We build and maintain process gas panels and vacuum lines in 1/4 inch tube. We need a face seal gland with a tube butt weld end, so that valves and regulators can be joined to the line and removed again.

1. Volume is 50,000 a year. This is a premium product: cleanliness and tightness come before price.
2. The weld end butts to 316L tube, 6.35 mm outside with a 0.89 mm wall and 0.005 to 0.012% sulphur. Our orbital weld heads use no filler and need at least 8 mm of plain cylinder to grip.
3. It must work with our existing nut, slid on from the weld end before welding. The nut has a 9/16-18 thread, 12.75 mm across the thread's crests, and a 9.1 mm back bore. Its bearing face must sit 4.8 mm behind the sealing line.
4. The gasket is annealed stainless steel or nickel, 11.9 mm outside, 5.6 mm inside and 0.7 mm thick. Its retainer fits round an 11.4 mm cylinder. The other half of the joint presses on a 7.85 mm circle. Fitters tighten 1/8 turn past finger tight.
5. It must hold 350 bar at room temperature and vacuum down to 1e-9 mbar, with a helium leak of no more than 1e-9 mbar l/s.
6. It carries high-purity nitrogen, argon, helium and hydrogen. Lines are baked at 200 °C under vacuum.
7. The gas path must purge quickly, without trapped volumes. Surfaces touched by gas must be Ra 0.4 µm or finer.
8. Length from weld end to sealing line must not exceed 21 mm.
9. With its nuts undone, a valve must lift out sideways. The gland stays in the line and is used again with a new gasket each time.

**Design reasoning**

## What the joint asks of the gland

The gland has three jobs: continue the tube, take the nut's push, and press a clean ring into the gasket. The tube, nut, gasket and retainer fix most diameters. The sealing profile, the shoulder's form, the stub's length and the metal are mine to settle.

On the 7.85 mm sealing circle, 350 bar pushes the joint apart with π/4 × 7.85² × 35 = 1,700 N.

The nut loads the gland harder. One eighth of a turn at 1.411 mm pitch is 0.18 mm, so each side can sink at most 0.09 mm into the gasket. I estimate the clamping force at 7 to 9.5 kN. It depends on nut stiffness and gasket hardness, so it must be tested. Even 7 kN is four times the pressure load.

## A round bead against the gasket

The simplest end is a flat face. Inside its edge chamfer and outside the 5.6 mm gasket hole it would have 67 mm² of area. Spread over that, 9.5 kN averages 142 MPa, below the roughly 205 MPa yield of annealed stainless steel. I can't rely on the gasket to flow into the face.

A sharp ridge would bite easily, but its edge would have to survive every remake. I choose a round bead on the 7.85 mm circle, opposite the mate's ring, with a 0.8 mm section radius and standing 0.4 mm proud. At 0.09 mm of bite it touches a band 0.74 mm wide. The pressure there is 9,500 / (π × 7.85 × 0.74), about 520 MPa, enough to make the annealed gasket flow.

The joint has no hard stop. After tightening, the flat face stays 0.31 mm clear of the gasket, so the bead carries the whole load. Foot radii of 0.25 mm blend it into the face. Where they begin, the bead is 1.26 mm wide and carries 9,500 / (π × 7.85 × 1.26) = 306 MPa.

## Metal that is harder than the gasket

The line tube calls for 316L with matching sulphur, so that the weld pool stays on the joint. Annealed bar would weld well, but the bead would be no harder than a stainless gasket and would flatten with it. I use strain-hardened bar, certified as both 316 and 316L, with a yield of at least 515 MPa and 0.005 to 0.012% sulphur. The surface stays bare, with no plating to shed into the gas.

The butt weld anneals the end of the stub, so I check that end as soft metal. With 6.35 mm outside and 4.57 mm inside, hoop stress at the bore is 35 × (6.35² + 4.57²) / (6.35² − 4.57²) = 110 MPa. The equivalent stress is √3 × 35 × 6.35² / (6.35² − 4.57²) = 126 MPa, or 0.61 of the 205 MPa yield that such doubly certified metal keeps when annealed.

## A collar for the nut and a smaller head for the retainer

One 11.4 mm diameter from shoulder to face would suit the retainer. With 0.2 mm edge radii, though, the nut would bear on only 30 mm², at 317 MPa. I put a separate collar behind the head, 12.65 mm across and 1.7 mm thick. The bearing area grows to 53 mm² and the stress falls to 180 MPa.

The collar also runs inside the thread's crests with 0.10 mm of play across the diameter, which keeps the bead on the nut's axis. The head stays at 11.4 mm, leaving 0.675 mm per side for the retainer. A 0.3 mm chamfer leads the retainer on.

Behind the collar, an 8.9 mm neck guides the nut's 9.1 mm bore. A 0.25 mm root radius on a plain neck would reach 9.4 mm diameter and lift a square-edged nut off the shoulder. I cut a relief 0.25 mm deep and 0.9 mm long, so the radius ends at the neck's own diameter. The relief starts with a 25° ramp that a turning tool can follow.

A step from stub to neck would catch the nut as it slides on. A cone at 60° to the axis leads it up in 0.74 mm of length, with 0.4 mm blends at both ends.

## Length and the gas path

The nut fixes 4.8 mm from shoulder to crest. The cone, neck and relief take 3.9 mm. Within the 21 mm limit the stub could be 12.3 mm long. I make it 9.6 mm, which leaves 9.27 mm of plain cylinder for the weld head and an overall length of 18.3 mm.

The bore runs straight through at the tube's 4.57 mm. A 45° cone opens it to 5.6 mm, the diameter of the gasket's hole. The weld end is square, with only a 0.1 mm radius on its outer edge.

A head welded to a piece of tube would save bar, but would add a second weld to the gas path. I keep the gland in one piece.

## Turning, then finishing the bead last

At 50,000 a year, hot forging or metal injection moulding could save chips. Their heat would leave the metal soft, and the sealing faces would still need machining. I turn the gland from 13 mm cold drawn bar, just over the collar's diameter.

The first chucking makes the outside, shoulder and bore together. The second holds the stub in a collet and turns the face, bead and inner cone. Two tools meet at the crest, so 0.02 mm is left on the bead. With the gland held by its stub and against its shoulder, the bore is honed and one form stone finishes the whole bead, removing the seam.

Electropolishing takes about 10 µm off every face, which the cuts allow for. The gland is then passivated, washed in hot deionised water, dried with nitrogen, capped and double bagged. It is never tumbled, which would dent the bead.

The crest is held to ±0.02 mm from the shoulder and stub. It can run out by 0.04 mm, under half of the 0.09 mm bite.

## Fitting it to the line

The nut, gasket and retainer are bought parts. The fitter slides the nut over the stub, thread towards the head, then squares the tube and welds it under an argon purge. Except while the argon flows, the cap stays on until the gasket goes in. The fitter then inspects the bead, fits the gasket, brings up the mate and tightens the nut.

## Check against the brief

1. **Volume and price:** turning suits 50,000 a year; not costed.
2. **Weld end:** met. The diameters match the tube and 9.27 mm is plain cylinder, against 8 mm. For 8 mm to stay free during welding, the nut, pushed forward, may reach no more than 5.4 mm behind the shoulder; a longer nut must wait on the line tube. The outer edge radius removes only 0.002 mm² from the weld section.
3. **Nut:** met. Play is at least 0.2 mm at the neck and, with the collar at its upper limit, still 0.065 mm inside the thread. The shoulder is 4.8 mm from the crest.
4. **Gasket, retainer and mate:** met on size. At the limits of bead height, the face still clears the gasket by 0.26 mm after 1/8 turn.
5. **Pressure, vacuum and leakage:** strength is met by calculation at 350 bar; at the thinnest wall allowed, 0.84 mm, the softened stub reaches about 0.64 of its yield. Vacuum and helium leakage are to be tested.
6. **Gases and bake-out:** bare 316L throughout, which nitrogen, argon and helium don't attack. Hydrogen at 350 bar can embrittle strain-hardened bar; resistance to it isn't shown, and the bar's nickel content must be settled for it before release. The 200 °C bake is to be tested.
7. **Purging and finish:** the bore has no step or blind hole. A gap 0.31 mm high remains between face and gasket inside the bead. It is open to the bore, but purge time is to be tested. The bore is specified at Ra 0.25 µm and the bead at 0.1 µm. The inner cone and the land beside it have no roughness limit of their own yet; the tolerances must hold them to Ra 0.4 µm before release, and they must be measured.
8. **Length:** met, 18.3 mm.
9. **Removal and reuse:** to be tested. No part of the gland enters the mate, but each joint must open by up to 0.18 mm for both beads to leave their grooves, and the nut needs room to slide back along the tube. Bead life over repeated remakes is to be tested, since its contact pressure is close to the bar's yield.

I accept three weak spots. Without a hard stop, the fitter's turn alone sets the bite. A scratched bead means cutting out the gland. The short stub suits butt welding only and is too short for a tube coupling.

design.py (build123d, millimetres) builds the pieces and their assembly, and ends with product, the parts list, where each made piece names the folder of its shop programs. Its other words: order: each copy with the way it comes from, and how far; stands: false if it is held, hung or bolted down; mounted: what a wall, door or bench holds; part_of: the larger machine; yearly: how many are made in a year; spec: the ratings, loads, sizes and flows of such a product; tolerances: datums, sizes and fits that matter, by piece.

FILE: design.py
"""Face seal gland 1/4 with a tube butt weld stub."""
from math import radians, sqrt, tan

from build123d import *


LENGTH = 18.3  # weld end to the bead's crest

# Weld end: tube 1/4 x 0.035 inch, square for an orbital weld without filler
TUBE_D = 6.35
TUBE_WALL = 0.89
STUB_L = 9.6
DEBURR_R = 0.1

# Face seal 1/4 gland, for a 9/16-18 nut with a back bore of 9.1
NECK_D = 8.9
COLLAR_D = 12.65
COLLAR_L = 1.7
HEAD_D = 11.4
CREST_TO_SHOULDER = 4.8
CONE_ANGLE = 60  # from the axis; leads the nut onto the neck
BLEND_R = 0.4  # both ends of the cone
EDGE_R = 0.2  # the collar's edges
ROOT_R = 0.25  # inside corners
HEAD_CHAMFER = 0.3  # leads a gasket retainer on

# Relief at the neck's root, so that the nut seats flat on the shoulder
RELIEF_L = 0.9
RELIEF_DEPTH = ROOT_R  # sinks the whole root radius below the neck
RELIEF_ANGLE = 25

# Sealing face: face seal 1/4, for a gasket 11.9 x 5.6 x 0.7
BEAD_D = 7.85  # circle of the crest
BEAD_H = 0.4
BEAD_R = 0.8
MOUTH_D = 5.6  # as the gasket's hole
MOUTH_ANGLE = 45

BORE_D = TUBE_D - 2 * TUBE_WALL  # straight through
RELIEF_D = NECK_D - 2 * RELIEF_DEPTH

# Places along the axis, from the weld end
NECK_Z = STUB_L + (NECK_D - TUBE_D) / 2 / tan(radians(CONE_ANGLE))
SHOULDER_Z = LENGTH - CREST_TO_SHOULDER
RAMP_Z = SHOULDER_Z - RELIEF_L
RELIEF_Z = RAMP_Z + RELIEF_DEPTH / tan(radians(RELIEF_ANGLE))
HEAD_Z = SHOULDER_Z + COLLAR_L
FACE_Z = LENGTH - BEAD_H
MOUTH_Z = FACE_Z - (MOUTH_D - BORE_D) / 2 / tan(radians(MOUTH_ANGLE))

AXIS_HEIGHT = COLLAR_D / 2
# A bead of annealed bar would flatten on the gasket. The butt weld anneals the stub's end to the line tube's strength.
MATERIAL = "stainless steel 316L"  # strain-hardened bar, certified as both 316 and 316L
BAR_YIELD = 515  # MPa at least
BAR_SULPHUR = (0.005, 0.012)  # per cent, as in the line tube, so that the weld pool stays on the joint
RATED_BAR = 350


def corners(sketch, *places):
    """The corners of the half section at the given (diameter, z)."""
    return [sketch.vertices().sort_by_distance((d / 2, z, 0))[0] for d, z in places]


def make_gland(bead_stock=0):
    """bead_stock: what stands on the bead until it is superfinished."""
    bead_w = 2 * sqrt((BEAD_R + bead_stock) ** 2 - (BEAD_R - BEAD_H) ** 2)
    with BuildPart() as gland:
        with BuildSketch(Plane.XZ) as half:
            with BuildLine():
                wall = Polyline(
                    ((BEAD_D - bead_w) / 2, FACE_Z), (MOUTH_D / 2, FACE_Z),  # land inside the bead
                    (BORE_D / 2, MOUTH_Z), (BORE_D / 2, 0),  # bore
                    (TUBE_D / 2, 0), (TUBE_D / 2, STUB_L),  # stub
                    (NECK_D / 2, NECK_Z), (NECK_D / 2, RAMP_Z),  # neck
                    (RELIEF_D / 2, RELIEF_Z), (RELIEF_D / 2, SHOULDER_Z),  # relief
                    (COLLAR_D / 2, SHOULDER_Z), (COLLAR_D / 2, HEAD_Z),  # collar
                    (HEAD_D / 2, HEAD_Z), (HEAD_D / 2, FACE_Z),  # head
                    ((BEAD_D + bead_w) / 2, FACE_Z),  # face outside the bead
                )
                ThreePointArc(wall @ 1, (BEAD_D / 2, LENGTH + bead_stock), wall @ 0)  # sealing bead
            make_face()
            fillet(corners(half, (TUBE_D, 0)), DEBURR_R)
            fillet(corners(half, (TUBE_D, STUB_L), (NECK_D, NECK_Z)), BLEND_R)
            fillet(corners(half, (COLLAR_D, SHOULDER_Z), (COLLAR_D, HEAD_Z)), EDGE_R)
            fillet(corners(half, (RELIEF_D, SHOULDER_Z), (HEAD_D, HEAD_Z)), ROOT_R)
            fillet(corners(half, (BEAD_D - bead_w, FACE_Z), (BEAD_D + bead_w, FACE_Z)), ROOT_R)  # bead's feet
            chamfer(corners(half, (HEAD_D, FACE_Z)), HEAD_CHAMFER)
        revolve(axis=Axis.Z)
    return gland.part


if __name__ == "__main__":
    assembly = Compound(children=[
        Location((0, 0, AXIS_HEIGHT), (0, 90, 0)) * make_gland(),  # Gland-1
    ])

product = {
    "name": "Face seal gland 1/4, tube butt weld",
    "yearly": 50000,
    "pieces": {"Gland": {"folder": "gland", "material": MATERIAL, "finish": "polished stainless steel"}},
    "order": [{"put": ["Gland-1"]}],
    "stands": False,
    "mounted": ["Gland-1"],  # held by its butt weld to the line and by the nut, not by a wall
    "part_of": "process gas line",
    "tolerances": {"Gland": {
        "general": "ISO 2768-fH",
        # A: the shoulder that the nut pushes. B: the stub that the weld head clamps. All limits hold after electropolishing.
        "datums": [[(NECK_D + COLLAR_D) / 4, 0, SHOULDER_Z], [TUBE_D / 2, 0, STUB_L / 2]],
        "features": [
            {"at": [BEAD_D / 2, 0, LENGTH], "place": 0.02, "ra": 0.1},  # the bead's whole arc, all round, to A and B
            {"at": [HEAD_D / 2 - 2 * HEAD_CHAMFER, 0, FACE_Z], "place": 0.03},  # face, which sets the bead's height
            {"at": [(TUBE_D - TUBE_WALL) / 2, 0, 0], "place": 0.02},  # weld face, square within 0.5 degrees
            {"at": [BORE_D / 2, 0, STUB_L], "size": [-0.025, 0.025], "position": 0.05, "ra": 0.25},
            {"at": [TUBE_D / 2, 0, STUB_L / 2], "size": [-0.025, 0.025], "ra": 0.4},
            {"at": [NECK_D / 2, 0, (NECK_Z + RAMP_Z) / 2], "size": "h10", "position": 0.05},
            {"at": [COLLAR_D / 2, 0, SHOULDER_Z + COLLAR_L / 2], "size": "js10"},
            {"at": [HEAD_D / 2, 0, (HEAD_Z + FACE_Z) / 2], "size": "js10", "position": 0.05},
        ],
    }},
    "spec": {
        "size": [LENGTH, COLLAR_D, COLLAR_D],
        "grams": 6,
        "mates": [
            # a bare gland: the nut that makes it female, and carries the thread, is sold apart
            ["Gland-1", "face seal 1/4 female", [LENGTH, 0, AXIS_HEIGHT], [1, 0, 0]],
            # a short stub that is butt welded to such a tube and enters no coupling
            ["Gland-1", f"tube {TUBE_D}", [0, 0, AXIS_HEIGHT], [-1, 0, 0]],
        ],
        "vacuum": ["Gland-1"],
        "mbar": 1e-9,
        "bake_c": 200,
        "wetted": ["Gland-1"],
        "meets": ["N2", "Ar", "He", "H2"],
        "bar": RATED_BAR,  # at room temperature
        "range_c": [-28, 537],  # on a stainless gasket, at lower pressure when hot
        "loads": [{"in": "Gland-1", "bar": RATED_BAR}],
        "flows": [{"of": "nitrogen", "bar": RATED_BAR, "in": [1, 0, AXIS_HEIGHT], "out": [MOUTH_Z, 0, AXIS_HEIGHT], "bore": 4.5}],
    },
}
